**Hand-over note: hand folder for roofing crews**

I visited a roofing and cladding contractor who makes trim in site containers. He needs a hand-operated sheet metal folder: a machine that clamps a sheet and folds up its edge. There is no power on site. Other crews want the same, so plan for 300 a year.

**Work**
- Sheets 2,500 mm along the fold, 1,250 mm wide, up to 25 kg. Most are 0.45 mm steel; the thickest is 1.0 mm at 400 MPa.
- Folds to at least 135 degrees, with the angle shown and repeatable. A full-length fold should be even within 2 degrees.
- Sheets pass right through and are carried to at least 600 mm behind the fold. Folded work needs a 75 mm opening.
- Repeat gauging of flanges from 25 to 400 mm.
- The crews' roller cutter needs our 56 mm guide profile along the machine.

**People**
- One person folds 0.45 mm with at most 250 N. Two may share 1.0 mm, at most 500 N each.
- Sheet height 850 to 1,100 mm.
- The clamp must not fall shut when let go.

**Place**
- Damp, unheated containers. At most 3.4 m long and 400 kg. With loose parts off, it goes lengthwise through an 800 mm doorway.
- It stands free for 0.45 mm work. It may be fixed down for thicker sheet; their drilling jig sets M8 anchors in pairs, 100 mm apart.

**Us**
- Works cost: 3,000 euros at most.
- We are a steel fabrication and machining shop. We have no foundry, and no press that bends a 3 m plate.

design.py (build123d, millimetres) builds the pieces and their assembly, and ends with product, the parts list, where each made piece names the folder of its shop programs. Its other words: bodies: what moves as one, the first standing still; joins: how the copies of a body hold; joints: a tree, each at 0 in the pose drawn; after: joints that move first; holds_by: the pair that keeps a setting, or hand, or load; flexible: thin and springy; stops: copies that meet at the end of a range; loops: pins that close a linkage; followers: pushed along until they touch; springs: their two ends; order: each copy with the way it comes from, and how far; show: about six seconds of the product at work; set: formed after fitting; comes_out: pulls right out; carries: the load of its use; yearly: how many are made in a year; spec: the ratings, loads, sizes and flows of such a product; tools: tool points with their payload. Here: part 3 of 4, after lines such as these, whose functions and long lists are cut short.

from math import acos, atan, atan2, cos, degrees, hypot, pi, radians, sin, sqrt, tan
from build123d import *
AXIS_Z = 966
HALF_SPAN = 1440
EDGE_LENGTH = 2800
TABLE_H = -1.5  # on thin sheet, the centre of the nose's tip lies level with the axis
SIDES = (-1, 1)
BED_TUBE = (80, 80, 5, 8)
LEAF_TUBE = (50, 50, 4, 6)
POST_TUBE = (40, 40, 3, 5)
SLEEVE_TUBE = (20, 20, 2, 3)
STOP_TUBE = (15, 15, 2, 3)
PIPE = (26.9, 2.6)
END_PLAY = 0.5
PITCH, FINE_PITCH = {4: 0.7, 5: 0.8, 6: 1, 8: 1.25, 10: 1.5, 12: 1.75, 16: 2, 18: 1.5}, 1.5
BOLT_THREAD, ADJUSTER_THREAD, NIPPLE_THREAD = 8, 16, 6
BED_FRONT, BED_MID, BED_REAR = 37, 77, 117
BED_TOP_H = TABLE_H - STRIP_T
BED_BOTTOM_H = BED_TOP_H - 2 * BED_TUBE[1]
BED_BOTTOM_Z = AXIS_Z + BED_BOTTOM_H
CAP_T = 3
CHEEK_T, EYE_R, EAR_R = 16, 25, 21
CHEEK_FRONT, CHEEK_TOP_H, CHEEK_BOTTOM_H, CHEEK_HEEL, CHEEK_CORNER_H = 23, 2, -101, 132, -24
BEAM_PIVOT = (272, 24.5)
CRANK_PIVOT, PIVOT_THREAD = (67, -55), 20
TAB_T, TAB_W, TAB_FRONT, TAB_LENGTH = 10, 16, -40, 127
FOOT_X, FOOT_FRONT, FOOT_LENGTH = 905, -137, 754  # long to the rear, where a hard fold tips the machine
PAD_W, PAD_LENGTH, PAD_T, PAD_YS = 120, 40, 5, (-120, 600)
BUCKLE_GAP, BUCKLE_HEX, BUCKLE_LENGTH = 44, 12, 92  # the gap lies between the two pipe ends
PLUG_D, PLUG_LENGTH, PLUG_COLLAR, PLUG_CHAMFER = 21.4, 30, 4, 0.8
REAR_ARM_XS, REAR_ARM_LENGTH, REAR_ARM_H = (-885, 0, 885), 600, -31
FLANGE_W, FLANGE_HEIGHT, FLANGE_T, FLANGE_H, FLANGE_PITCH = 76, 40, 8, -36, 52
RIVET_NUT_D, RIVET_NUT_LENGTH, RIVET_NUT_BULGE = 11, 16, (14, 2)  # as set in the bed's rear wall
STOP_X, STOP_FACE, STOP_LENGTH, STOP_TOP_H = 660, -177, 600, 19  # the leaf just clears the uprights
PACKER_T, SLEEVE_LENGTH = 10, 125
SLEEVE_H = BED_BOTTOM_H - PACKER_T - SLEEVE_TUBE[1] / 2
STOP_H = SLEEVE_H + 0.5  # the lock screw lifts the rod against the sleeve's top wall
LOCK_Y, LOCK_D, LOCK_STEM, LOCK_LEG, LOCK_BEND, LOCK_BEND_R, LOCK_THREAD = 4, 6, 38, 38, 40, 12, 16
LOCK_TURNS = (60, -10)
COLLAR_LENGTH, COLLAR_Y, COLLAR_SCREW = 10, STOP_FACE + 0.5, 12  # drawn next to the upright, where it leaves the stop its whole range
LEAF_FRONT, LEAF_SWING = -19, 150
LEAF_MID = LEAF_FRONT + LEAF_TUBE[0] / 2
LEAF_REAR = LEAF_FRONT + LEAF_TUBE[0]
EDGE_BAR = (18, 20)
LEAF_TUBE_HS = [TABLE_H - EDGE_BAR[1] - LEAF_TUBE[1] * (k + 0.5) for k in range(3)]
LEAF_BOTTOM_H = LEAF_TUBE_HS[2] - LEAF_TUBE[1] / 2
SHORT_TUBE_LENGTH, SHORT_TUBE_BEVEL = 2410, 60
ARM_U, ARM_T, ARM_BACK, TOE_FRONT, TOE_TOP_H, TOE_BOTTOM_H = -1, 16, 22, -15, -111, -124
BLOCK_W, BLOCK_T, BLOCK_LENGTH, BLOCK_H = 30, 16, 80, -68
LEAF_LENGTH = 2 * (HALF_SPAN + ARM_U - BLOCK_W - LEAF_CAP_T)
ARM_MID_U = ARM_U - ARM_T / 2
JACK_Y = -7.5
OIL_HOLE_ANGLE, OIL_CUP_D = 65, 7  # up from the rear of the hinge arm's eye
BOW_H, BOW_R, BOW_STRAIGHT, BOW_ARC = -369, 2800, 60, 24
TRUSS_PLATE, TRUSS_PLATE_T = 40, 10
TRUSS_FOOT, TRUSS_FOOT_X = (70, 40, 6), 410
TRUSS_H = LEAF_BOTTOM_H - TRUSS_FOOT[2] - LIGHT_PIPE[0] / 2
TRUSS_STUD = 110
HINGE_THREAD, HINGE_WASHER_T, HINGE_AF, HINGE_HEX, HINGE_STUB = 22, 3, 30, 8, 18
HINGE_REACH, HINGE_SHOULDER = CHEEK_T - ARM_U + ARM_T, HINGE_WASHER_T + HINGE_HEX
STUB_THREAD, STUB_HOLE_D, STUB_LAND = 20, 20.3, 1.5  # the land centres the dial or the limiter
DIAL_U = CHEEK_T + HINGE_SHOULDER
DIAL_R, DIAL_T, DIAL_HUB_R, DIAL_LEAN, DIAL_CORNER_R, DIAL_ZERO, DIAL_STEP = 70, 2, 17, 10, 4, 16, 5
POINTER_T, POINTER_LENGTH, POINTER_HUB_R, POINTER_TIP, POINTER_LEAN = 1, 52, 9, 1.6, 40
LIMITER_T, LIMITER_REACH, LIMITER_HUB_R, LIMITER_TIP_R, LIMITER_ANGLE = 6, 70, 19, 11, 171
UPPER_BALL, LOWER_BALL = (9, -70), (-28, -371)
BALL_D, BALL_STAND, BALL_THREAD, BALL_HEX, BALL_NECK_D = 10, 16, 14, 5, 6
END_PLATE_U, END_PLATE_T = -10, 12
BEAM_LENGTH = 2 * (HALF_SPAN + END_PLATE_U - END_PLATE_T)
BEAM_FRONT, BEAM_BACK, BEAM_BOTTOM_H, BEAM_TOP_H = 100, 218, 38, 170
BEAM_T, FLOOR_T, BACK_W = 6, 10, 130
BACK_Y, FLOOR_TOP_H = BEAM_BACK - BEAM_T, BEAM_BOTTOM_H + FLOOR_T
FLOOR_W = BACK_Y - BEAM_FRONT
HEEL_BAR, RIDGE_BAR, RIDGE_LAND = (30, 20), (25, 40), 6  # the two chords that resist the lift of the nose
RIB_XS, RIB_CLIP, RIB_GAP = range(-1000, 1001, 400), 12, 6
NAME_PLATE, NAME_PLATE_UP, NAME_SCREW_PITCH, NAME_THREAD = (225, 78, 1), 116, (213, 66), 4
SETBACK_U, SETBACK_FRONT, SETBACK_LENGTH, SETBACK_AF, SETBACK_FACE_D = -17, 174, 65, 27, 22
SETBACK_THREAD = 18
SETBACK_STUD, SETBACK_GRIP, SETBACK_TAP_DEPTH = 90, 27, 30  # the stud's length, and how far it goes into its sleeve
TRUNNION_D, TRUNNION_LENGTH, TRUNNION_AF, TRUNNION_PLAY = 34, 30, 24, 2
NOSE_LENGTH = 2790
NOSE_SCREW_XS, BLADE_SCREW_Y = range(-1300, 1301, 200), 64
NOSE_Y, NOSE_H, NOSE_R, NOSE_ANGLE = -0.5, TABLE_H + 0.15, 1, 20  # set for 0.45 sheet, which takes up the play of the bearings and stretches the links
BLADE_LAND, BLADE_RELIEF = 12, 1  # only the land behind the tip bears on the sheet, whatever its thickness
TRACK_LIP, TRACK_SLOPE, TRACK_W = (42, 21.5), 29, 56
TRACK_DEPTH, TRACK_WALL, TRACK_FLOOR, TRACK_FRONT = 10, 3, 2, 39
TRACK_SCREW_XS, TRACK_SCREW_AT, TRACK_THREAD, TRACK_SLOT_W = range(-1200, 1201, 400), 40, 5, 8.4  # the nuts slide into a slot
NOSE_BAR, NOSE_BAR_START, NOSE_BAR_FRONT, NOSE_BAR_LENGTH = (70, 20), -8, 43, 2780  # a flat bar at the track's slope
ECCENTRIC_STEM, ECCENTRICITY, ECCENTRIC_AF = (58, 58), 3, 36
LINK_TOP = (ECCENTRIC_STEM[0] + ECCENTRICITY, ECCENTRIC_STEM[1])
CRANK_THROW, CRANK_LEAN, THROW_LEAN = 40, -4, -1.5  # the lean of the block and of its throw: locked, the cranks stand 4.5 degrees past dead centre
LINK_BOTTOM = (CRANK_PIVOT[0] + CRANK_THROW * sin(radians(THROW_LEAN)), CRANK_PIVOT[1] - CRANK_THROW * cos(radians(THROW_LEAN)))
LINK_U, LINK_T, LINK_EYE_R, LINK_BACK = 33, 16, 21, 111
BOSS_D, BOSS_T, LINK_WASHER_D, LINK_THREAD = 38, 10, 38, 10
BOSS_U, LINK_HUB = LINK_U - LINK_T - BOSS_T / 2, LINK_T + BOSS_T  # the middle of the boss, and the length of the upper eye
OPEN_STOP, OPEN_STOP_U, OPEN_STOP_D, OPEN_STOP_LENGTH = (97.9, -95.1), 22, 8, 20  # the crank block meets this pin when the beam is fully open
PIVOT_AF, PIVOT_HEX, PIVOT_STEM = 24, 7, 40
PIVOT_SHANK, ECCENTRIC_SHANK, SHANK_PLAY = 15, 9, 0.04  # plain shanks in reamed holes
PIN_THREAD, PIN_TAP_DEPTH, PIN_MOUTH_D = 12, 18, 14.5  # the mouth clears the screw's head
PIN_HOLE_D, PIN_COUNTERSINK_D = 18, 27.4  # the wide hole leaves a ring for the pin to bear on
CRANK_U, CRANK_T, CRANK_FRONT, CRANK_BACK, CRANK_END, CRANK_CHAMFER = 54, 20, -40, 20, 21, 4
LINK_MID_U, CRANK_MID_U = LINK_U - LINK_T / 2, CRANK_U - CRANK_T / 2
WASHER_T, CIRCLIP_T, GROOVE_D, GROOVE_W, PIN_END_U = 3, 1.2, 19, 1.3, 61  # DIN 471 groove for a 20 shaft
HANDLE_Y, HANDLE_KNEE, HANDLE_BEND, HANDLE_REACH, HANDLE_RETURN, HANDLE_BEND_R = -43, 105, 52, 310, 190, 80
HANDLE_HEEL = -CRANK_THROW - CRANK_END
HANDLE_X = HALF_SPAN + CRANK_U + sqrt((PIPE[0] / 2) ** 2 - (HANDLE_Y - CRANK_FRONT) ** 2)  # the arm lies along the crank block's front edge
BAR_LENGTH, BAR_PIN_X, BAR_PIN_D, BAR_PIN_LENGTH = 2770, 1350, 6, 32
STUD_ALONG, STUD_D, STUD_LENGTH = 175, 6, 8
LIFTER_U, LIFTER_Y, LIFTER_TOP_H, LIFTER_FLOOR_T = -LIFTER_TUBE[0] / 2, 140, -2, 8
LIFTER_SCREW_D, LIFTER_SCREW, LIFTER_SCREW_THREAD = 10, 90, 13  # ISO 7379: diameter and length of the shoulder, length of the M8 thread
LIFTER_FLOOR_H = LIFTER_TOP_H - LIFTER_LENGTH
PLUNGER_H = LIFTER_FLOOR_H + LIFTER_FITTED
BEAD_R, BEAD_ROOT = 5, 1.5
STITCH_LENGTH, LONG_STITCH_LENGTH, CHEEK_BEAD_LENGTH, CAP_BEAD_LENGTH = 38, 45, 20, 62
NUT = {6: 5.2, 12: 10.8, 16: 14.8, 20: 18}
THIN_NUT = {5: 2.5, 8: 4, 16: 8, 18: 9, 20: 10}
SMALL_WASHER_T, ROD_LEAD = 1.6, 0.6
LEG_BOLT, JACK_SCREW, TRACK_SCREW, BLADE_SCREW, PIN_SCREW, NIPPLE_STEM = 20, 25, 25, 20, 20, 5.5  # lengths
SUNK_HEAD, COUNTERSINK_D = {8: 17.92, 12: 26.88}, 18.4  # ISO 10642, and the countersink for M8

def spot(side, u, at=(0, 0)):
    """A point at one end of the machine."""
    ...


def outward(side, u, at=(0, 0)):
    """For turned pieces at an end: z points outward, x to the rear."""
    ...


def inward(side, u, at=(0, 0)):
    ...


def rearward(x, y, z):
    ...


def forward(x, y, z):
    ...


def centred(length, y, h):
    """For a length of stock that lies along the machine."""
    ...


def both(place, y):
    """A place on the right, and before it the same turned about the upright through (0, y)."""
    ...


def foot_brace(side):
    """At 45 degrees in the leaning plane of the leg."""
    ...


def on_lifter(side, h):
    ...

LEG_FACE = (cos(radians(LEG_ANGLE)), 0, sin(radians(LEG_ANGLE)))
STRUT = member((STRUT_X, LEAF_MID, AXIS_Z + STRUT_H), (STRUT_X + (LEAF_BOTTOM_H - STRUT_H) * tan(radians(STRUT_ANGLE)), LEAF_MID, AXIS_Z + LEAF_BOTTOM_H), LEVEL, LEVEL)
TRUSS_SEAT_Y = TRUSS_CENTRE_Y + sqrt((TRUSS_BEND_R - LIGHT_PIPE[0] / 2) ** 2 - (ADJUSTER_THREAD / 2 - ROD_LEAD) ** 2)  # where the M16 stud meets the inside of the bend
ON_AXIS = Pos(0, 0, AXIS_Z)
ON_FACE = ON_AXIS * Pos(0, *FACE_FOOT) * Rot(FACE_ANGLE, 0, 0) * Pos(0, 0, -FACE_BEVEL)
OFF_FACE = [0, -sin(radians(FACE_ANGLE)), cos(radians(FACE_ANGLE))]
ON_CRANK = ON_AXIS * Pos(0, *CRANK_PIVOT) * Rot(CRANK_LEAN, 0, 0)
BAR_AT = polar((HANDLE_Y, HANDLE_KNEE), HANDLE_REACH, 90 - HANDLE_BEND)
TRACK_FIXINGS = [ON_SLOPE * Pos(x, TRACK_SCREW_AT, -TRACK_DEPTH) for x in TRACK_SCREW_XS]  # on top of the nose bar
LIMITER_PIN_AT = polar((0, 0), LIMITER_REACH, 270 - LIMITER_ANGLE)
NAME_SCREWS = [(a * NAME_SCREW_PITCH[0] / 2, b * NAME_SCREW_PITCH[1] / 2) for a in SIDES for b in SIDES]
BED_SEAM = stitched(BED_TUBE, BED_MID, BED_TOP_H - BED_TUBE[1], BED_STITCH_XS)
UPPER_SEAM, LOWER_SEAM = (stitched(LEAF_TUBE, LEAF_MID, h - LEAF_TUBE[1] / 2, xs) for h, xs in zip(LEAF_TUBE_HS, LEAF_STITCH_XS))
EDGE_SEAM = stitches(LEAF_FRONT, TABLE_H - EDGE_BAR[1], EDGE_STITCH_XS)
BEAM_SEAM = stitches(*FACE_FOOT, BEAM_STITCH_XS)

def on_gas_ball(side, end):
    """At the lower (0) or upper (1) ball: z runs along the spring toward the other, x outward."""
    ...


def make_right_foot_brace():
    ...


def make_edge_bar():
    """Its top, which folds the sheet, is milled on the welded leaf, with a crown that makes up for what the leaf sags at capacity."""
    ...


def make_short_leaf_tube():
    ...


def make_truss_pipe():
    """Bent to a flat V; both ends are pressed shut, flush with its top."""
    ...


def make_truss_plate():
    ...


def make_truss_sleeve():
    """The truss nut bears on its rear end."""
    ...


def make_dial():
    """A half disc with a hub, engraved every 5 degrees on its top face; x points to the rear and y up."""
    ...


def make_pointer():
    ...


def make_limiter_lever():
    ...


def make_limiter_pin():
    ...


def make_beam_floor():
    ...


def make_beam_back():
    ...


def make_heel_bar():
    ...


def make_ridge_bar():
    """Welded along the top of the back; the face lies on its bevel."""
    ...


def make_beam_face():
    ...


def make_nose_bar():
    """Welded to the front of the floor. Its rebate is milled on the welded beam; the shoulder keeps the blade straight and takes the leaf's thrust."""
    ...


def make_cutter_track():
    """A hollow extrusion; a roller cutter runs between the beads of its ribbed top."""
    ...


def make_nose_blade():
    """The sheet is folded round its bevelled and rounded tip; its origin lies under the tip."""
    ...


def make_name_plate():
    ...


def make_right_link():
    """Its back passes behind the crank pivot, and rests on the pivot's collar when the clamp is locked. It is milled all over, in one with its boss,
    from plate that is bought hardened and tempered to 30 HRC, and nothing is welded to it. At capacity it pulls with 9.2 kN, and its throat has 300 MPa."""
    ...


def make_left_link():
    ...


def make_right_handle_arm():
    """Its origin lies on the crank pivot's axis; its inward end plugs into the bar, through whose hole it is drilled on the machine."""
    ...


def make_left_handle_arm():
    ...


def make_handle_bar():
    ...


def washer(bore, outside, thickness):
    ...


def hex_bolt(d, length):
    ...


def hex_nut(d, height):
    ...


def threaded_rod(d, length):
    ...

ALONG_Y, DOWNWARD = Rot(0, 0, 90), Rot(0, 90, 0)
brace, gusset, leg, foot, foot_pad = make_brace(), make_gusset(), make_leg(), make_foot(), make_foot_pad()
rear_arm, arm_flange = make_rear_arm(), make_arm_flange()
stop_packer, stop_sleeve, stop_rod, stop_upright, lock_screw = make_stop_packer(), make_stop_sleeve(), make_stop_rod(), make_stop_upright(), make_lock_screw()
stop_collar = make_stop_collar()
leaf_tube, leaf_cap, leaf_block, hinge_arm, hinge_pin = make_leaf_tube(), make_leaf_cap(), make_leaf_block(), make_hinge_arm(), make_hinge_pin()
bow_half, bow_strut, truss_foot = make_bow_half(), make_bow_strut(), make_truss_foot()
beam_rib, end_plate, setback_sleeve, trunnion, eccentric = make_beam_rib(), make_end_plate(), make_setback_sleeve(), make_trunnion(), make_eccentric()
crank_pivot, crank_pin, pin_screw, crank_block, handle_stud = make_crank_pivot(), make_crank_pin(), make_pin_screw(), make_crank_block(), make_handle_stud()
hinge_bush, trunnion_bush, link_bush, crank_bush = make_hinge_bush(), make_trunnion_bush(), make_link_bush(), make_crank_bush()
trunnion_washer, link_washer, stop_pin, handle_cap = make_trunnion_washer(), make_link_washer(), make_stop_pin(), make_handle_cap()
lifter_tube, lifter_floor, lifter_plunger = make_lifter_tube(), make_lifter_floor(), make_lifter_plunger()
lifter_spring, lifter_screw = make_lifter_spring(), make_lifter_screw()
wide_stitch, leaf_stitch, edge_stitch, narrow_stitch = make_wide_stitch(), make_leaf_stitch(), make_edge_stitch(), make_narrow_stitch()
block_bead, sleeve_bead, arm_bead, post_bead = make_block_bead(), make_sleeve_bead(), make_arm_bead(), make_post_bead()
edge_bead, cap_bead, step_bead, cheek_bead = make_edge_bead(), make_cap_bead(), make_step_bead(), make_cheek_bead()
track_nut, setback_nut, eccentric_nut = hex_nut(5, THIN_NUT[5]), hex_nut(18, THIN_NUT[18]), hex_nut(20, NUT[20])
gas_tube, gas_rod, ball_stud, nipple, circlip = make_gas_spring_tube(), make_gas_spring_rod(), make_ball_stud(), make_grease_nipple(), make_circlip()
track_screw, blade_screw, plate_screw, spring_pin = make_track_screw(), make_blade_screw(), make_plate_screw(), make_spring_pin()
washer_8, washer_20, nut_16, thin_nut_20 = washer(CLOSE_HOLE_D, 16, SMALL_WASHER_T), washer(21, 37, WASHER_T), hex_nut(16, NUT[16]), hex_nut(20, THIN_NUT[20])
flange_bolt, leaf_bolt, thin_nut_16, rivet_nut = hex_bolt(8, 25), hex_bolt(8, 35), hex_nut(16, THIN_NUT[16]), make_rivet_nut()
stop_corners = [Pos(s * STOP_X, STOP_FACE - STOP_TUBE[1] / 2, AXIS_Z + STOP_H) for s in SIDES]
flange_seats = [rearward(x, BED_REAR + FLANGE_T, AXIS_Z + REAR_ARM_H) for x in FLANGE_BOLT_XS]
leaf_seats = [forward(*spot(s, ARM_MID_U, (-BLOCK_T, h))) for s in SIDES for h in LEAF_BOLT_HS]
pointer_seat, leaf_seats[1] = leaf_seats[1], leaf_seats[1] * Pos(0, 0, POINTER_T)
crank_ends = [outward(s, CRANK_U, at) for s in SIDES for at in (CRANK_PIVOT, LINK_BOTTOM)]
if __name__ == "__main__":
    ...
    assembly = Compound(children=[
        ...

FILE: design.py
        foot_brace(1)["place"] * make_right_foot_brace(),  # Right foot brace-1
        *[Pos(s * FOOT_X, y, 0) * foot_pad for s in SIDES for y in PAD_YS],  # Foot pad

        *[place * Pos(0, 0, -FLANGE_T) * rivet_nut for place in flange_seats],  # Rivet nut
        *[rearward(x, BED_REAR, AXIS_Z + FLANGE_H) * arm_flange for x in REAR_ARM_XS],  # Arm flange
        *[Pos(x, BED_REAR + FLANGE_T, AXIS_Z + REAR_ARM_H) * ALONG_Y * rear_arm for x in REAR_ARM_XS],  # Rear arm
        *[place * washer_8 for place in flange_seats],  # Flange washer
        *[place * Pos(0, 0, SMALL_WASHER_T) * flange_bolt for place in flange_seats],  # Flange bolt
        *[Pos(s * STOP_X, BED_FRONT, BED_BOTTOM_Z - PACKER_T / 2) * ALONG_Y * stop_packer for s in SIDES],  # Stop packer
        *[Pos(s * STOP_X, BED_REAR - SLEEVE_LENGTH, AXIS_Z + SLEEVE_H) * ALONG_Y * stop_sleeve for s in SIDES],  # Stop sleeve
        *[Pos(s * STOP_X, LOCK_Y, AXIS_Z + SLEEVE_H - SLEEVE_TUBE[1] / 2 - NUT[6]) * hex_nut(6, NUT[6]) for s in SIDES],  # Sleeve nut
        *[place * ALONG_Y * stop_rod for place in stop_corners],  # Stop rod
        *[place * Plane.ZX.location * stop_upright for place in stop_corners],  # Stop upright
        *[Pos(s * STOP_X, COLLAR_Y, AXIS_Z + SLEEVE_H) * ALONG_Y * stop_collar for s in SIDES],  # Stop collar
        *[Pos(s * STOP_X, COLLAR_Y + COLLAR_LENGTH / 2, AXIS_Z + SLEEVE_H - SLEEVE_TUBE[1] / 2 - NUT[6]) * hex_nut(6, NUT[6]) for s in SIDES],  # Sleeve nut
        *[Pos(s * STOP_X, COLLAR_Y + COLLAR_LENGTH / 2, AXIS_Z + STOP_H - STOP_TUBE[1] / 2 - COLLAR_SCREW) * Rot(180, 0, 0) * hex_bolt(6, COLLAR_SCREW) for s in SIDES],  # Collar screw
        *[Pos(s * STOP_X, LOCK_Y, AXIS_Z + STOP_H - STOP_TUBE[1] / 2) * Rot(0, 0, turn) * lock_screw for s, turn in zip(SIDES, LOCK_TURNS)],  # Lock screw

        centred(EDGE_LENGTH, LEAF_FRONT + EDGE_BAR[0] / 2, TABLE_H - EDGE_BAR[1] / 2) * make_edge_bar(),  # Edge bar-1
        *[centred(LEAF_LENGTH, LEAF_MID, h) * leaf_tube for h in LEAF_TUBE_HS[:2]],  # Leaf tube
        centred(SHORT_TUBE_LENGTH, LEAF_MID, LEAF_TUBE_HS[2]) * make_short_leaf_tube(),  # Short leaf tube-1
        *[inward(s, ARM_U - BLOCK_W, (LEAF_MID, LEAF_TUBE_HS[0] - LEAF_TUBE[1] / 2)) * leaf_cap for s in SIDES],  # Leaf cap
        *[place * leaf_block for place in both(Pos(spot(1, ARM_U - BLOCK_W / 2, (-BLOCK_T / 2, BLOCK_H))), -BLOCK_T / 2)],  # Leaf block
        *[place * bow_half for place in both(Pos(0, LEAF_MID, AXIS_Z + BOW_H), LEAF_MID)],  # Bow half
        *[place * bow_strut for place in both(STRUT["place"], LEAF_MID)],  # Bow strut
        Pos(0, 0, AXIS_Z + TRUSS_H) * make_truss_pipe(),  # Truss pipe-1
        *[Pos(s * TRUSS_FOOT_X, 0, 0) * centred(TRUSS_FOOT[0], LEAF_MID, LEAF_BOTTOM_H - TRUSS_FOOT[2] / 2) * truss_foot for s in SIDES],  # Truss foot
        forward(0, LEAF_FRONT + TRUSS_PLATE_T, AXIS_Z + LEAF_BOTTOM_H) * make_truss_plate(),  # Truss plate-1
        Pos(0, LEAF_FRONT + TRUSS_PLATE_T, AXIS_Z + TRUSS_H) * ALONG_Y * make_truss_sleeve(),  # Truss sleeve-1
        rearward(0, TRUSS_SEAT_Y, AXIS_Z + TRUSS_H) * threaded_rod(16, TRUSS_STUD),  # Truss stud-1
        rearward(0, LEAF_REAR, AXIS_Z + TRUSS_H) * washer(17, 30, WASHER_T),  # Truss washer-1
        rearward(0, LEAF_REAR + WASHER_T, AXIS_Z + TRUSS_H) * nut_16,  # Truss nut-1
        *[Pos(spot(s, ARM_MID_U)) * hinge_arm for s in SIDES],  # Hinge arm
        *[outward(s, ARM_MID_U) * Rot(0, 0, s * OIL_HOLE_ANGLE) * hinge_bush for s in SIDES],  # Hinge bush
        *[place * washer_8 for place in leaf_seats],  # Leaf washer
        *[place * Pos(0, 0, SMALL_WASHER_T) * leaf_bolt for place in leaf_seats],  # Leaf bolt
        *[Pos(spot(s, ARM_MID_U, (JACK_Y, BLOCK_H - BLOCK_LENGTH / 2 - JACK_SCREW))) * Rot(180, 0, 0) * hex_bolt(8, JACK_SCREW) for s in SIDES],  # Jack screw
        pointer_seat * Rot(0, 0, POINTER_LEAN) * make_pointer(),  # Pointer-1
        *[outward(s, CHEEK_T) * Rot(0, 0, 30) * hinge_pin for s in SIDES],  # Hinge pin
        *[outward(s, CHEEK_T) * washer(23, 39, HINGE_WASHER_T) for s in SIDES],  # Hinge washer
        *[inward(s, 0) * washer(20.1, 28, 0.5) for s in SIDES],  # Thrust shim
        inward(-1, DIAL_U + DIAL_T) * make_dial(),  # Dial-1
        outward(1, DIAL_U) * Rot(0, 0, 270 - LIMITER_ANGLE) * make_limiter_lever(),  # Limiter lever-1
        outward(1, DIAL_U, LIMITER_PIN_AT) * make_limiter_pin(),  # Limiter pin-1
        *[outward(s, DIAL_U + t) * Rot(0, 0, 30) * thin_nut_20 for s, t in zip(SIDES, (DIAL_T, LIMITER_T))],  # Hinge nut
        *[on_gas_ball(s, 0) * gas_tube for s in SIDES],  # Gas spring tube
        *[on_gas_ball(s, 1) * gas_rod for s in SIDES],  # Gas spring rod
        *[outward(s, u, at) * ball_stud for u, at in ((TAB_T, LOWER_BALL), (ARM_U, UPPER_BALL)) for s in SIDES],  # Ball stud
        *[inward(s, 0, LOWER_BALL) * hex_nut(8, THIN_NUT[8]) for s in SIDES],  # Ball stud nut

        centred(BEAM_LENGTH, BEAM_FRONT + FLOOR_W / 2, BEAM_BOTTOM_H + FLOOR_T / 2) * make_beam_floor(),  # Beam floor-1
        centred(BEAM_LENGTH, BACK_Y + BEAM_T / 2, BEAM_TOP_H - BACK_W / 2) * make_beam_back(),  # Beam back-1
        centred(BEAM_LENGTH, BACK_Y - HEEL_BAR[0] / 2, FLOOR_TOP_H + HEEL_BAR[1] / 2) * make_heel_bar(),  # Heel bar-1
        ON_AXIS * make_ridge_bar(),  # Ridge bar-1
        ON_FACE * make_beam_face(),  # Beam face-1
        *[Pos(x, 0, AXIS_Z) * beam_rib for x in RIB_XS],  # Beam rib
        *[Pos(spot(s, END_PLATE_U - END_PLATE_T / 2)) * end_plate for s in SIDES],  # End plate
        ON_AXIS * make_nose_bar(),  # Nose bar-1
        ON_AXIS * make_cutter_track(),  # Cutter track-1
        Pos(0, NOSE_Y, AXIS_Z + NOSE_H) * make_nose_blade(),  # Nose blade-1
        *[ON_AXIS * place * Pos(0, 0, -NOSE_BAR[1]) * Rot(180, 0, 0) * track_screw for place in TRACK_FIXINGS],  # Track screw
        *[ON_AXIS * place * Pos(0, 0, TRACK_FLOOR) * track_nut for place in TRACK_FIXINGS],  # Track nut
        *[Pos(x, BLADE_SCREW_Y, AXIS_Z + NOSE_H + BLADE_RELIEF + (COUNTERSINK_D - SUNK_HEAD[BOLT_THREAD]) / 2) * Rot(180, 0, 0) * blade_screw for x in NOSE_SCREW_XS],  # Blade screw
        ON_FACE * Pos(0, NAME_PLATE_UP, BEAM_T) * make_name_plate(),  # Name plate-1
        *[ON_FACE * Pos(x, NAME_PLATE_UP + y, BEAM_T + NAME_PLATE[2]) * plate_screw for x, y in NAME_SCREWS],  # Plate screw
        *[rearward(*spot(s, SETBACK_U, (SETBACK_FRONT, BEAM_PIVOT[1]))) * setback_sleeve for s in SIDES],  # Setback sleeve

        *[forward(*spot(s, SETBACK_U, (SETBACK_FRONT + SETBACK_LENGTH - SETBACK_GRIP, BEAM_PIVOT[1]))) * threaded_rod(SETBACK_THREAD, SETBACK_STUD) for s in SIDES],  # Setback stud
        *[way(*spot(s, SETBACK_U, BEAM_PIVOT)) * Pos(0, 0, TRUNNION_AF / 2) * Rot(0, 0, 30) * setback_nut for way in (forward, rearward) for s in SIDES],  # Setback nut
        *[outward(s, 0, BEAM_PIVOT) * trunnion for s in SIDES],  # Trunnion
        *[outward(s, CHEEK_T / 2, BEAM_PIVOT) * Rot(0, 0, s * 90) * trunnion_bush for s in SIDES],  # Trunnion bush
        *[outward(s, CHEEK_T + END_PLAY, BEAM_PIVOT) * trunnion_washer for s in SIDES],  # Trunnion washer
        *[outward(s, CHEEK_T + END_PLAY + WASHER_T, BEAM_PIVOT) * hex_bolt(6, 12) for s in SIDES],  # Trunnion bolt
        *[Pos(spot(s, CHEEK_T / 2, BEAM_PIVOT)) * Pos(0, 0, EAR_R) * nipple for s in SIDES],  # Grease nipple

        *[outward(s, END_PLATE_U, ECCENTRIC_STEM) * eccentric for s in SIDES],  # Eccentric
        *[inward(s, END_PLATE_U - END_PLATE_T, ECCENTRIC_STEM) * eccentric_nut for s in SIDES],  # Eccentric nut
        Pos(spot(-1, LINK_MID_U)) * make_left_link(),  # Left link-1
        Pos(spot(1, LINK_MID_U)) * make_right_link(),  # Right link-1
        *[outward(s, LINK_U - LINK_HUB / 2, LINK_TOP) * Rot(0, 0, 180) * link_bush for s in SIDES],  # Link bush
        *[forward(*spot(s, BOSS_U, LINK_TOP)) * Pos(0, 0, BOSS_D / 2) * nipple for s in SIDES],  # Grease nipple
        *[outward(s, LINK_U + END_PLAY, LINK_TOP) * link_washer for s in SIDES],  # Link washer
        *[outward(s, LINK_U + END_PLAY + WASHER_T, LINK_TOP) * hex_bolt(LINK_THREAD, 16) for s in SIDES],  # Link bolt
        *[outward(s, OPEN_STOP_U, OPEN_STOP) * stop_pin for s in SIDES],  # Stop pin
        *[outward(s, LINK_U, LINK_BOTTOM) * crank_pin for s in SIDES],  # Crank pin
        *[inward(s, LINK_U - LINK_T + (PIN_COUNTERSINK_D - SUNK_HEAD[PIN_THREAD]) / 2, LINK_BOTTOM) * pin_screw for s in SIDES],  # Pin screw
        *[outward(s, CHEEK_T, CRANK_PIVOT) * Rot(0, 0, 30) * crank_pivot for s in SIDES],  # Crank pivot
        *[inward(s, 0, CRANK_PIVOT) * washer_20 for s in SIDES],  # Pivot washer
        *[inward(s, -WASHER_T, CRANK_PIVOT) * thin_nut_20 for s in SIDES],  # Pivot nut
        *[ON_CRANK * Pos(s * (HALF_SPAN + CRANK_MID_U), 0, 0) * crank_block for s in SIDES],  # Crank block
        *[outward(s, CRANK_MID_U, at) * Rot(0, 0, s * CRANK_LEAN) * crank_bush for s in SIDES for at in (CRANK_PIVOT, LINK_BOTTOM)],  # Crank bush
        *[place * washer_20 for place in crank_ends],  # Crank washer
        *[place * Pos(0, 0, WASHER_T + GROOVE_W - CIRCLIP_T) * circlip for place in crank_ends],  # Circlip
        ON_CRANK * Pos(-HANDLE_X, 0, 0) * make_left_handle_arm(),  # Left handle arm-1
        ON_CRANK * Pos(HANDLE_X, 0, 0) * make_right_handle_arm(),  # Right handle arm-1
        *[ON_CRANK * Pos(s * HANDLE_X, HANDLE_Y, HANDLE_KNEE) * Rot(90 - HANDLE_BEND, 0, 0) * Pos(0, STUD_ALONG, PIPE[0] / 2) * handle_stud for s in SIDES],  # Handle stud
        *[ON_CRANK * Pos(s * HANDLE_X, HANDLE_Y, HANDLE_HEEL) * handle_cap for s in SIDES],  # Handle cap
        ON_CRANK * Pos(-BAR_LENGTH / 2, *BAR_AT) * make_handle_bar(),  # Handle bar-1
        *[ON_CRANK * Pos(s * BAR_PIN_X, *BAR_AT) * spring_pin for s in SIDES],  # Spring pin
        *[Pos(on_lifter(s, LIFTER_TOP_H)) * DOWNWARD * lifter_tube for s in SIDES],  # Lifter tube
        *[Pos(on_lifter(s, LIFTER_FLOOR_H - LIFTER_FLOOR_T)) * lifter_floor for s in SIDES],  # Lifter floor
        *[Pos(on_lifter(s, LIFTER_FLOOR_H)) * lifter_spring for s in SIDES],  # Lifter spring
        *[Pos(on_lifter(s, PLUNGER_H)) * lifter_plunger for s in SIDES],  # Lifter plunger
        *[Pos(on_lifter(s, PLUNGER_H - LIFTER_SCREW)) * Rot(180, 0, 0) * lifter_screw for s in SIDES],  # Lifter screw

        *[place * wide_stitch for place in BED_SEAM],  # Wide stitch
        *[place * leaf_stitch for place in UPPER_SEAM + LOWER_SEAM],  # Leaf stitch
        *[place * edge_stitch for place in EDGE_SEAM],  # Edge stitch
        *[place * narrow_stitch for place in BEAM_SEAM],  # Narrow stitch
        *[forward(*spot(s, ARM_U - BLOCK_W, (-BLOCK_T, BLOCK_H))) * Rot(0, 0, -s * 90) * block_bead for s in SIDES],  # Block bead
        *[Pos(spot(s, END_PLATE_U, (SETBACK_FRONT + BEAD_ROOT + LONG_STITCH_LENGTH / 2, BEAM_BOTTOM_H))) * Rot(0, 0, -s * 90) * sleeve_bead for s in SIDES],  # Sleeve bead
        *[ON_CRANK * forward(s * (HALF_SPAN + CRANK_U), CRANK_FRONT, -CRANK_THROW / 2) * Rot(0, 0, -s * 90) * arm_bead for s in SIDES],  # Arm bead
        *[Pos(spot(s, -POST_TUBE[0] / 2, (BED_FRONT, BED_BOTTOM_H))) * Rot(0, 180, 0) * post_bead for s in SIDES],  # Post bead
        *[Pos(s * EDGE_LENGTH / 2, LEAF_FRONT + EDGE_BAR[0] / 2, AXIS_Z + TABLE_H - EDGE_BAR[1]) * Rot(0, 0, -s * 90) * edge_bead for s in SIDES],  # Edge bead
        *[way(*spot(s, CAP_T, (y, CHEEK_BOTTOM_H - CAP_BEAD_LENGTH / 2))) * Rot(0, 0, -s * 90) * cap_bead for s in SIDES for way, y in ((forward, BED_FRONT), (rearward, BED_REAR))],  # Cap bead
        *[Pos(spot(s, 0, (BED_FRONT + (POST_TUBE[0] + BED_TUBE[3]) / 2, BED_BOTTOM_H))) * Rot(0, 0, -s * 90) * step_bead for s in SIDES],  # Step bead
        *[forward(*spot(s, 0, (BED_FRONT, BED_TOP_H - BED_TUBE[1]))) * Rot(0, 0, -s * 90) * cheek_bead for s in SIDES],  # Cheek bead
    ])


# ---------------------------------------------------------------- Product

ORANGE, BLACK, ZINC = "#e85a0c paint", "black paint", "zinc steel"
S235, S355, C45, ALLOY, BRONZE = "mild steel S235", "structural steel S355", "steel C45", "alloy steel 42CrMo4", "bronze CuSn12"
GAS_SPRING = "gas spring 10/22, stroke 150, 435 between centres, 400 N, with M8 ball joints"
LEFT, RIGHT, FRONT, REAR, BELOW, ABOVE = [-1, 0, 0], [1, 0, 0], [0, -1, 0], [0, 1, 0], [0, 0, -1], [0, 0, 1]
ENDS = ((1, -1, "left"), (2, 1, "right"))  # copy number, side, name
STOP_IN, STOP_OUT = LEAF_FRONT - STOP_FACE, -290
FOLDING_MOMENT, FOLDING_FORCE = 250000, 13000  # N mm and N, for 2500 x 1.0 steel of 400 MPa
LIMITER_BACK, LIMITER_SWING = -28, 150


def made(names, material=S235, finish=ORANGE, **more):
    return {name: {"folder": name.lower().replace(" ", "_"), "material": material, "finish": finish, **more} for name in names.split(", ")}


def weld_metal(names):
    """Beads are no parts: each is the welding wire that the MIG torch leaves there."""
    return {name: {"bought": f"MIG welding wire ISO 14341-A G3Si1, 1 mm, as laid in one {name.lower()}", "material": "steel", "finish": ORANGE} for name in names.split(", ")}


def thread(d, start, end, pitch=None, male=True, axis=ABOVE):
    """A thread between two places on an axis through the piece's origin."""
    return {"male": male, "d": d, "pitch": pitch or PITCH[d], "from": [start * a for a in axis], "to": [end * a for a in axis]}


def copies(names, count=2):
    return [f"{name}-{n + 1}" for name in names.split(", ") for n in range(count)]


def batches(name, *seams):
    """The copies of a stitch, seam by seam."""
    names = iter(copies(name, sum(map(len, seams))))
    return [[next(names) for _ in seam] for seam in seams]


def put(what, way=None, travel=60):
    step = {"put": what.split(", ") if isinstance(what, str) else what}
    return {**step, "from": list(way), "travel": travel} if way else step


def at_ends(names, travel=60, way=1):
    """One step for each copy of these pieces, from outside (1) or inside (-1) along the machine."""
    return [put(f"{name}-{n}", [way * s, 0, 0], travel) for name in names.split(", ") for n, s, _ in ENDS]


def both_faces(seam):
    return [put(seam[:len(seam) // 2], FRONT), put(seam[len(seam) // 2:], REAR)]


def group(name, steps, way, travel):
    return [{"group": name, "steps": steps}, put("@" + name, way, travel)]


def either(joint, value):
    return {f"{side} {joint}": value for _, _, side in ENDS}


def down_leg(side):
    return [side * LEG_FACE[2], 0, -LEG_FACE[0]]


def buckled(n, first, second, side):
    """Two pipes, joined by a turnbuckle; the second lies on that side."""
    way = [side, 0, 0]
    return [put(first), put(f"Left hand plug-{n}", way), put(f"Turnbuckle-{n}", way), put(f"Buckle nut-{n}", way),
            *group(f"plugged pipe {n}", [put(second), put(f"Plug-{n}", [-side, 0, 0])], way, 60)]


UNDER_TRACK = [0, sin(radians(TRACK_SLOPE)), -cos(radians(TRACK_SLOPE))]
NOSE_SCREWS, TRACK_SCREWS = len(NOSE_SCREW_XS), len(TRACK_SCREW_XS)
UPPER_STITCHES, LOWER_STITCHES = batches("Leaf stitch", UPPER_SEAM, LOWER_SEAM)
BED_STITCHES, EDGE_STITCHES, BEAM_STITCHES = copies("Wide stitch", len(BED_SEAM)), copies("Edge stitch", len(EDGE_SEAM)), copies("Narrow stitch", len(BEAM_SEAM))

# MIG welds. The bed strip and the rear of the edge bar are stitched. The beam's three long seams carry up to 100 N a millimetre and run
# its whole length: the front one inside, laid before ribs and back go on, and the other two outside, dressed.
# The nose bar has a full-length fillet of 4 above and one of 8 below, which bear 30 MPa at capacity. Their beads aren't drawn
WELDS = [
    ("Upper bed tube-1", "Lower bed tube-1"), ("Bed strip-1", "Upper bed tube-1"),
    ("Long tie-1", "Left socket-1"), ("Short tie-1", "Right socket-1"), ("Gusset-1", "Long tie-1"), ("Gusset-2", "Short tie-1"),
    ("Plug-1", "Long tie-1"), ("Left hand plug-1", "Short tie-1"), ("Left hand plug-2", "Bow half-1"), ("Plug-2", "Bow half-2"),
    ("Edge bar-1", "Leaf tube-1"), ("Leaf tube-1", "Leaf tube-2"), ("Leaf tube-2", "Short leaf tube-1"),
    ("Truss plate-1", "Short leaf tube-1"), ("Truss sleeve-1", "Truss plate-1"), ("Truss stud-1", "Truss pipe-1"), ("Limiter pin-1", "Limiter lever-1"),
    ("Beam back-1", "Beam floor-1"), ("Beam face-1", "Beam floor-1"), ("Nose bar-1", "Beam floor-1"),
    ("Heel bar-1", "Beam floor-1"), ("Ridge bar-1", "Beam back-1"), ("Beam face-1", "Ridge bar-1"),
    *[(rib, plate) for rib in copies("Beam rib", len(RIB_XS)) for plate in ("Beam face-1", "Beam floor-1")],
    *zip(copies("Rear arm", 3), copies("Arm flange", 3)),
    *[pair for n, _, side in ENDS for pair in (
        (f"Cheek-{n}", "Upper bed tube-1"), (f"Cheek-{n}", "Lower bed tube-1"), (f"Bed cap-{n}", "Lower bed tube-1"), (f"Leaf rest-{n}", "Lower bed tube-1"),
        (f"Drop post-{n}", "Lower bed tube-1"), (f"Spring tab-{n}", f"Drop post-{n}"),
        (f"{side.title()} socket-1", "Lower bed tube-1"), (f"Brace-{n}", "Lower bed tube-1"), (f"Brace-{n}", f"{side.title()} socket-1"),
        (f"Gusset-{n}", f"{side.title()} socket-1"), (f"Socket nut-{n}", f"{side.title()} socket-1"),
        (f"Leg-{n}", f"Foot-{n}"), (f"{side.title()} foot brace-1", f"Foot-{n}"), (f"{side.title()} foot brace-1", f"Leg-{n}"),
        (f"Foot pad-{2 * n - 1}", f"Foot-{n}"), (f"Foot pad-{2 * n}", f"Foot-{n}"),
        (f"Stop packer-{n}", "Lower bed tube-1"), (f"Stop sleeve-{n}", f"Stop packer-{n}"), (f"Sleeve nut-{n}", f"Stop sleeve-{n}"), (f"Sleeve nut-{n + 2}", f"Stop collar-{n}"), (f"Stop upright-{n}", f"Stop rod-{n}"),
        (f"Leaf cap-{n}", "Leaf tube-1"), (f"Leaf cap-{n}", "Leaf tube-2"), (f"Leaf block-{n}", f"Leaf cap-{n}"), (f"Bow half-{n}", "Short leaf tube-1"),
        (f"Bow strut-{n}", "Short leaf tube-1"), (f"Bow strut-{n}", f"Bow half-{n}"), (f"Truss foot-{n}", "Short leaf tube-1"), (f"Truss foot-{n}", "Truss pipe-1"),
        (f"End plate-{n}", "Beam floor-1"), (f"End plate-{n}", "Beam back-1"), (f"End plate-{n}", "Beam face-1"), (f"Setback sleeve-{n}", f"End plate-{n}"),
        (f"Lifter tube-{n}", f"Cheek-{n}"), (f"Lifter floor-{n}", f"Lifter tube-{n}"),
        *[(f"{name}-{n}", f"{side.title()} handle arm-1") for name in ("Crank block", "Handle stud", "Handle cap")])],
]
STITCHED = [(weld, piece) for seam, *pair in (
    (BED_STITCHES, "Upper bed tube-1", "Lower bed tube-1"), (UPPER_STITCHES, "Leaf tube-1", "Leaf tube-2"), (LOWER_STITCHES, "Leaf tube-2", "Short leaf tube-1"),
    (EDGE_STITCHES, "Edge bar-1", "Leaf tube-1"), (BEAM_STITCHES, "Beam face-1", "Beam floor-1"),
    *[([f"Block bead-{n}"], f"Leaf cap-{n}", f"Leaf block-{n}") for n, _, _ in ENDS],
    *[([f"Arm bead-{n}"], f"Crank block-{n}", f"{side.title()} handle arm-1") for n, _, side in ENDS],
    *[([f"Post bead-{n}"], f"Drop post-{n}", "Lower bed tube-1") for n, _, _ in ENDS],
    *[([f"Edge bead-{n}"], "Edge bar-1", "Leaf tube-1") for n, _, _ in ENDS],
    *[([f"Cap bead-{2 * n - 1}", f"Cap bead-{2 * n}"], f"Bed cap-{n}", "Lower bed tube-1") for n, _, _ in ENDS],
    *[([f"Step bead-{n}"], f"Bed cap-{n}", f"Drop post-{n}") for n, _, _ in ENDS],
    *[([f"Cheek bead-{n}"], f"Cheek-{n}", "Lower bed tube-1") for n, _, _ in ENDS],
    *[([f"Sleeve bead-{n}"], f"End plate-{n}", f"Setback sleeve-{n}") for n, _, _ in ENDS]) for weld in seam for piece in pair]
PRESSED = [pair for n, _, side in ENDS for pair in (
    (f"Hinge bush-{n}", f"Hinge arm-{n}"), (f"Trunnion bush-{n}", f"Cheek-{n}"), *[(f"{name}-{n}", f"{side.title()} link-1") for name in ("Link bush", "Crank pin", "Stop pin")],
    (f"Crank bush-{2 * n - 1}", f"Crank block-{n}"), (f"Crank bush-{2 * n}", f"Crank block-{n}"),
    (f"Spring pin-{n}", "Handle bar-1"), (f"Spring pin-{n}", f"{side.title()} handle arm-1"))]

BED_STEPS = [
    put("Lower bed tube-1"), put("Upper bed tube-1", ABOVE), *both_faces(BED_STITCHES), put("Bed strip-1", ABOVE), *at_ends("Cheek, Bed cap"),
    put(copies("Leaf rest"), FRONT), put(copies("Drop post, Stop packer"), BELOW), put(copies("Post bead, Cheek bead"), FRONT), *at_ends("Step bead, Spring tab"),
    *[put(f"Cap bead-{2 * n - 1}, Cap bead-{2 * n}", [s, 0, 0]) for n, s, _ in ENDS],
    *[step for n, _, side in ENDS for step in group(f"{side} lifter tube", [put(f"Lifter tube-{n}"), put(f"Lifter floor-{n}", BELOW)], ABOVE, 120)],
    put(copies("Stop sleeve"), BELOW), put(copies("Sleeve nut"), BELOW),
    put("Left socket-1, Right socket-1", BELOW), put(copies("Socket nut"), REAR), put(copies("Brace"), REAR, 100),
    *group("tie", [*buckled(1, "Short tie-1", "Long tie-1", -1), put(copies("Gusset"), ABOVE)], REAR, 100),
    *[step for n, s, side in ENDS for step in group(f"{side} leg", [
        put(f"Foot-{n}"), put(f"Foot pad-{2 * n - 1}, Foot pad-{2 * n}", BELOW), put(f"Leg-{n}", ABOVE), put(f"{side.title()} foot brace-1", FRONT)], down_leg(s), 380)],
    put(copies("Leg bolt"), REAR), *at_ends("Trunnion bush"), put("Grease nipple-1, Grease nipple-2", ABOVE),
    put(copies("Pivot washer"), FRONT, 120), put(copies("Pivot nut"), FRONT, 120), *at_ends("Crank pivot"),
    put(copies("Lifter spring"), ABOVE, 100), put(copies("Lifter plunger"), ABOVE), put(copies("Lifter screw"), BELOW, 110),
]
LEAF_STEPS = [
    *[step for n, s, side in ENDS for step in group(f"{side} hinge arm", [put(f"Hinge arm-{n}"), put(f"Hinge bush-{n}", [s, 0, 0]), put(f"Jack screw-{n}", BELOW)], FRONT, 80)],
    put(copies("Thrust shim"), ABOVE), *at_ends("Hinge washer, Hinge pin"),
    *group("leaf", [
        put("Leaf tube-1"), put("Leaf tube-2", BELOW), put("Short leaf tube-1", BELOW), put("Edge bar-1", ABOVE),
        *both_faces(UPPER_STITCHES), *both_faces(LOWER_STITCHES), put(EDGE_STITCHES, FRONT), *at_ends("Leaf cap, Leaf block"), put(copies("Block bead"), FRONT),
        put(copies("Edge bead"), ABOVE),
        put(["Truss plate-1", *copies("Truss foot, Bow strut")], BELOW), put("Truss sleeve-1", REAR),
        *group("bow", buckled(2, "Bow half-1", "Bow half-2", 1), BELOW, 60),
        *group("truss", [put("Truss pipe-1"), put("Truss stud-1", FRONT), put("Truss nut-1", FRONT, 80), put("Truss washer-1", FRONT, 80)], REAR, 100)], FRONT, 200),
    put("Pointer-1", FRONT), put(copies("Leaf washer", 4), FRONT), put(copies("Leaf bolt", 4), FRONT),
]
BEAM_STEPS = [
    *at_ends("Trunnion", way=-1), *at_ends("Trunnion washer, Trunnion bolt"),
    {"group": "beam", "steps": [
        put("Beam floor-1"), put("Nose bar-1", FRONT), put("Beam face-1", OFF_FACE), put(BEAM_STITCHES, FRONT), put(copies("Beam rib", len(RIB_XS)), REAR, 150),
        put("Heel bar-1", REAR), *group("back", [put("Beam back-1"), put("Ridge bar-1", FRONT)], REAR, 60),
        *at_ends("End plate"), put(copies("Setback sleeve"), BELOW), *at_ends("Sleeve bead"),
        put("Cutter track-1", ABOVE), put(copies("Track nut", TRACK_SCREWS), RIGHT, NOSE_LENGTH), put(copies("Track screw", TRACK_SCREWS), UNDER_TRACK),
        put("Nose blade-1", BELOW), put(copies("Blade screw", NOSE_SCREWS), BELOW),
        put("Name plate-1", OFF_FACE), put(copies("Plate screw", 4), OFF_FACE), *at_ends("Eccentric"),
        *[{"put": [f"Eccentric nut-{n}"], "path": [[-s * 25, 0, 0], [0, 0, 150]]} for n, s, _ in ENDS]]},
    put("@beam", ABOVE, 200), put("Setback nut-1, Setback nut-2", ABOVE), put(copies("Setback stud"), REAR, 100), put("Setback nut-3, Setback nut-4", REAR),
]
HANDLE_ARMS = [group(f"{side} handle arm", [
    put(f"{side.title()} handle arm-1"), put(f"Handle stud-{n}", ABOVE), put(f"Handle cap-{n}", BELOW), put(f"Crank block-{n}", [-s, 0, 0]),
    put(f"Arm bead-{n}", [-s, -1, 0]), put(f"Crank bush-{2 * n - 1}, Crank bush-{2 * n}", [-s, 0, 0])], [s, 0, 0], 100) for n, s, side in ENDS]
CLAMP_STEPS = [
    *[step for n, s, side in ENDS for step in group(f"{side} link", [
        put(f"{side.title()} link-1"), put(f"Crank pin-{n}", [s, 0, 0]), put(f"Pin screw-{n}", [-s, 0, 0]),
        put(f"Link bush-{n}, Stop pin-{n}", [s, 0, 0]), put(f"Grease nipple-{n + 2}", FRONT)], [s, 0, 0], 80)],
    *at_ends("Link washer, Link bolt"), *HANDLE_ARMS[0], put("Handle bar-1", RIGHT, 100), *HANDLE_ARMS[1],
    *[put(f"{name}-{2 * n - 1}, {name}-{2 * n}", [s, 0, 0]) for name in ("Crank washer", "Circlip") for n, s, _ in ENDS],
    put(copies("Spring pin"), [0, -sin(radians(CRANK_LEAN)), cos(radians(CRANK_LEAN))]),
]
FITTING_STEPS = [
    *[put(f"Gas spring tube-{n}, Gas spring rod-{n}, Ball stud-{n}, Ball stud-{n + 2}", [s, 0, 0], 20) for n, s, _ in ENDS], *at_ends("Ball stud nut", 30, -1),
    put("Dial-1", LEFT), *group("limiter", [put("Limiter lever-1"), put("Limiter pin-1", LEFT)], RIGHT, 80), *at_ends("Hinge nut"),
]
TABLE_STEPS = [
    *[step for n, _, side in ENDS for step in group(f"{side} stop", [        put(f"Stop rod-{n}"), put(f"Stop upright-{n}", ABOVE),
        *group(f"{side} collar", [put(f"Stop collar-{n}"), put(f"Sleeve nut-{n + 2}", BELOW)], REAR, 600), put(f"Collar screw-{n}", BELOW)], FRONT, 450)],
    put(copies("Lock screw"), BELOW, 12), put(copies("Rivet nut", 6), REAR),
    *[step for n in (1, 2, 3) for step in group(f"rear arm {n}", [put(f"Arm flange-{n}"), put(f"Rear arm-{n}", REAR)], REAR, 60)],
    put(copies("Flange washer", 6), REAR), put(copies("Flange bolt", 6), REAR),
]

product = {
    "name": "Manual sheet metal folder 2500 x 1.0",
    "yearly": 300,
    "pieces": {
        **made("Upper bed tube, Lower bed tube, Bed strip, Bed cap, Leaf rest, Drop post, Stop packer, Stop sleeve, Stop collar, Lifter tube, Lifter floor"),
        **made("Left socket, Right socket, Brace, Gusset, Leg, Foot, Left foot brace, Right foot brace, Foot pad"),
        **made("Edge bar, Leaf tube, Short leaf tube, Leaf cap, Leaf block, Truss pipe, Truss foot, Truss plate, Truss sleeve"),
        **weld_metal("Wide stitch, Leaf stitch, Edge stitch, Narrow stitch, Block bead, Sleeve bead, Arm bead, Post bead, Edge bead, Cap bead, Step bead, Cheek bead"),
        **made("Beam floor, Beam back, Beam face, Heel bar, Ridge bar, Beam rib, Nose bar, Trunnion washer, Link washer"),
        **made("Crank block, Left handle arm, Right handle arm, Handle stud, Handle cap, Handle bar"),
        **made("Plug, Left hand plug", threads=[thread(ADJUSTER_THREAD, -PLUG_COLLAR, PLUG_LENGTH, male=False)]),
        **made("Hinge arm, End plate, Setback sleeve, Spring tab, Bow half, Bow strut, Long tie, Short tie", S355),
        **made("Left link, Right link, Crank pin", ALLOY),
        **made("Cheek", S355, threads=[thread(HINGE_THREAD, -CHEEK_T / 2, CHEEK_T / 2, FINE_PITCH, male=False, axis=RIGHT)]),
        **made("Turnbuckle", C45, "blackened steel", threads=[thread(ADJUSTER_THREAD, s * BUCKLE_HEX / 2, s * BUCKLE_LENGTH / 2) for s in SIDES]),
        **made("Rear arm, Arm flange, Stop rod, Stop upright", S355, BLACK),
        **made("Limiter lever, Limiter pin", ALLOY, BLACK),
        **made("Lock screw", finish="blackened steel"),
        **made("Hinge pin", C45, ZINC, threads=[thread(HINGE_THREAD, 0, -CHEEK_T, FINE_PITCH), thread(STUB_THREAD, HINGE_SHOULDER, HINGE_SHOULDER + HINGE_STUB, FINE_PITCH)]),
        **made("Crank pivot", C45, ZINC, threads=[thread(PIVOT_THREAD, -PIVOT_SHANK, -PIVOT_STEM, FINE_PITCH)]),
        **made("Trunnion, Eccentric", C45),
        **made("Lifter plunger", "acetal (POM)", "black plastic"),
        **made("Lifter spring", "spring steel", "steel"),
        **made("Hinge bush, Trunnion bush, Link bush, Crank bush", BRONZE, "bronze"),
        **made("Dial, Pointer", "stainless steel 304", "stainless steel"),
        **made("Cutter track", "aluminium 6063-T6", "dark grey anodised"),
        **made("Nose blade", C45, "bright steel"),
        **made("Name plate", "aluminium 5052-H32", "#ecd22a paint"),
        "Socket nut": {"bought": "ISO4032 M12", "finish": ORANGE},
        "Sleeve nut": {"bought": "ISO4032 M6", "finish": ORANGE},
        "Collar screw": {"bought": "ISO4017 M6x12"},
        "Buckle nut": {"bought": "ISO4035 M16"},
        "Leg bolt": {"bought": "ISO4017 M12x20"},
        "Flange washer": {"bought": "ISO7089 M8"},
        "Flange bolt": {"bought": "ISO4017 M8x25"},
        "Rivet nut": {"bought": "blind rivet nut M8, knurled, flush head, grip 3.5 to 6", "material": "steel", "finish": ZINC, "grams": 6, "set": True,
                      "threads": [thread(BOLT_THREAD, -BED_TUBE[2] - RIVET_NUT_BULGE[1], -RIVET_NUT_LENGTH, male=False)]},
        "Truss stud": {"bought": f"ROD M16x{TRUSS_STUD}", "finish": "blackened steel"},
        "Truss washer": {"bought": "ISO7089 M16"},
        "Truss nut": {"bought": "ISO4032 M16", "finish": "blackened steel"},
        "Leaf washer": {"bought": "ISO7089 M8"},
        "Leaf bolt": {"bought": "ISO4017 M8x35"},
        "Jack screw": {"bought": "ISO4017 M8x25"},
        "Hinge washer": {"bought": "plain washer 23 x 39 x 3", "material": "steel", "finish": ORANGE, "grams": 18},
        "Thrust shim": {"bought": "shim washer DIN 988 20 x 28 x 0.5", "material": "steel", "finish": "steel", "grams": 1.2},
        "Hinge nut": {"bought": "ISO4035 M20x1.5"},
        "Gas spring tube": {"bought": GAS_SPRING, "material": "steel", "finish": BLACK, "grams": 260},
        "Gas spring rod": {"bought": GAS_SPRING, "material": "steel", "finish": "chrome", "grams": 140},
        "Ball stud": {"bought": GAS_SPRING, "material": "steel", "finish": ZINC, "grams": 16, "threads": [thread(BOLT_THREAD, 0, -BALL_THREAD)]},
        "Ball stud nut": {"bought": "ISO4035 M8"},
        "Track screw": {"bought": "ISO4762 M5x25", "finish": "blackened steel"},
        "Track nut": {"bought": "ISO4035 M5"},
        "Blade screw": {"bought": "ISO10642 M8x20"},
        "Plate screw": {"bought": "ISO7380 M4x6", "finish": ZINC},
        "Setback stud": {"bought": f"threaded stud DIN 976 M18 x 1.5 x {SETBACK_STUD}, class 10.9", "material": "steel", "finish": "blackened steel", "grams": 160,
                         "threads": [thread(SETBACK_THREAD, 0, -SETBACK_STUD)]},
        "Setback nut": {"bought": "thin nut ISO 8675 M18 x 1.5", "material": "steel", "finish": ZINC, "grams": 28,
                        "threads": [thread(SETBACK_THREAD, 0, THIN_NUT[SETBACK_THREAD], male=False)]},
        "Trunnion bolt": {"bought": "ISO4017 M6x12", "finish": ORANGE},
        "Grease nipple": {"bought": "grease nipple DIN 71412 A M6", "material": "steel", "finish": ZINC, "grams": 3, "threads": [thread(NIPPLE_THREAD, 0, -NIPPLE_STEM)]},
        "Eccentric nut": {"bought": "ISO4032 M20x1.5", "finish": ORANGE},
        "Link bolt": {"bought": "ISO4017 M10x16"},
        "Stop pin": {"bought": "ISO2338 8x20"},
        "Pin screw": {"bought": "ISO10642 M12x20"},  # class 10.9
        "Lifter screw": {"bought": f"shoulder screw ISO 7379 {LIFTER_SCREW_D} x {LIFTER_SCREW}, M8", "material": "steel", "finish": "blackened steel", "grams": 70,
                         "threads": [thread(BOLT_THREAD, -LIFTER_SCREW, -LIFTER_SCREW - LIFTER_SCREW_THREAD)]},
        "Pivot washer": {"bought": "ISO7089 M20", "finish": ORANGE},
        "Pivot nut": {"bought": "ISO4035 M20x1.5", "finish": ORANGE},
        "Crank washer": {"bought": "ISO7089 M20", "finish": ORANGE},
        "Circlip": {"bought": "circlip DIN 471 20 x 1.2", "material": "spring steel", "finish": "blackened steel", "grams": 1.3, "flexible": True},
        "Spring pin": {"bought": "spring pin ISO 8752 6 x 32", "material": "spring steel", "finish": "blackened steel", "grams": 4},
    },
    # For 1.0 sheet the eccentrics are turned 5 degrees, which lifts the nose 0.35, and the setback nuts one turn, which draws it back 1.5.
    # What is set with a spanner and then locked stands in its body as set for 0.45 sheet: the grip (eccentrics, 3 each way), the setback
    # (nuts, 6 forward and 9 back), the leaf's height (jack screws, 2 each way) and the crowns (turnbuckles and truss nut)
    "bodies": {
        "frame": ["Lower bed tube-1"],
        "leaf": [*copies("Edge bar, Short leaf tube, Truss pipe, Truss plate, Truss sleeve, Truss stud, Truss washer, Truss nut, Pointer", 1),
                 *copies("Leaf tube, Leaf cap, Leaf block, Block bead, Edge bead, Bow half, Bow strut, Truss foot, Hinge arm, Hinge bush, Jack screw"), *copies("Leaf washer, Leaf bolt", 4),
                 "Turnbuckle-2", "Buckle nut-2", "Plug-2", "Left hand plug-2", "Ball stud-3", "Ball stud-4", *UPPER_STITCHES, *LOWER_STITCHES, *EDGE_STITCHES],
        "beam": [*copies("Beam floor, Beam back, Beam face, Heel bar, Ridge bar, Nose bar, Cutter track, Nose blade, Name plate", 1), *copies("Beam rib", len(RIB_XS)),
                 *copies("End plate, Setback sleeve, Sleeve bead, Setback stud, Trunnion, Trunnion washer, Trunnion bolt, Eccentric, Eccentric nut, Link washer, Link bolt"),
                 *copies("Plate screw, Setback nut", 4), *copies("Blade screw", NOSE_SCREWS), *copies("Track screw, Track nut", TRACK_SCREWS), *BEAM_STITCHES],
        "handle": [*copies("Handle bar, Left handle arm, Right handle arm", 1), *copies("Crank block, Arm bead, Handle stud, Handle cap, Spring pin"), *copies("Crank bush", 4)],
        "limiter": ["Limiter lever-1", "Limiter pin-1"],
        **{name: members for n, _, side in ENDS for name, members in (
            (f"{side} link", [f"{side.title()} link-1", f"Link bush-{n}", f"Crank pin-{n}", f"Pin screw-{n}", f"Stop pin-{n}", f"Grease nipple-{n + 2}", f"Crank washer-{2 * n}", f"Circlip-{2 * n}"]),
            (f"{side} lifter", [f"Lifter plunger-{n}", f"Lifter screw-{n}"]),
            (f"{side} gas tube", [f"Gas spring tube-{n}"]),
            (f"{side} gas rod", [f"Gas spring rod-{n}"]),
            (f"{side} stop", [f"Stop rod-{n}", f"Stop upright-{n}"]),
            (f"{side} collar", [f"Stop collar-{n}", f"Sleeve nut-{n + 2}", f"Collar screw-{n}"]),
            (f"{side} lock", [f"Lock screw-{n}"]))},
    },
    "joins": [*[[a, b, "weld"] for a, b in WELDS + STITCHED], *[[a, b, "press"] for a, b in PRESSED],
              *[[nut, "Upper bed tube-1", "crimp"] for nut in copies("Rivet nut", 6)]],
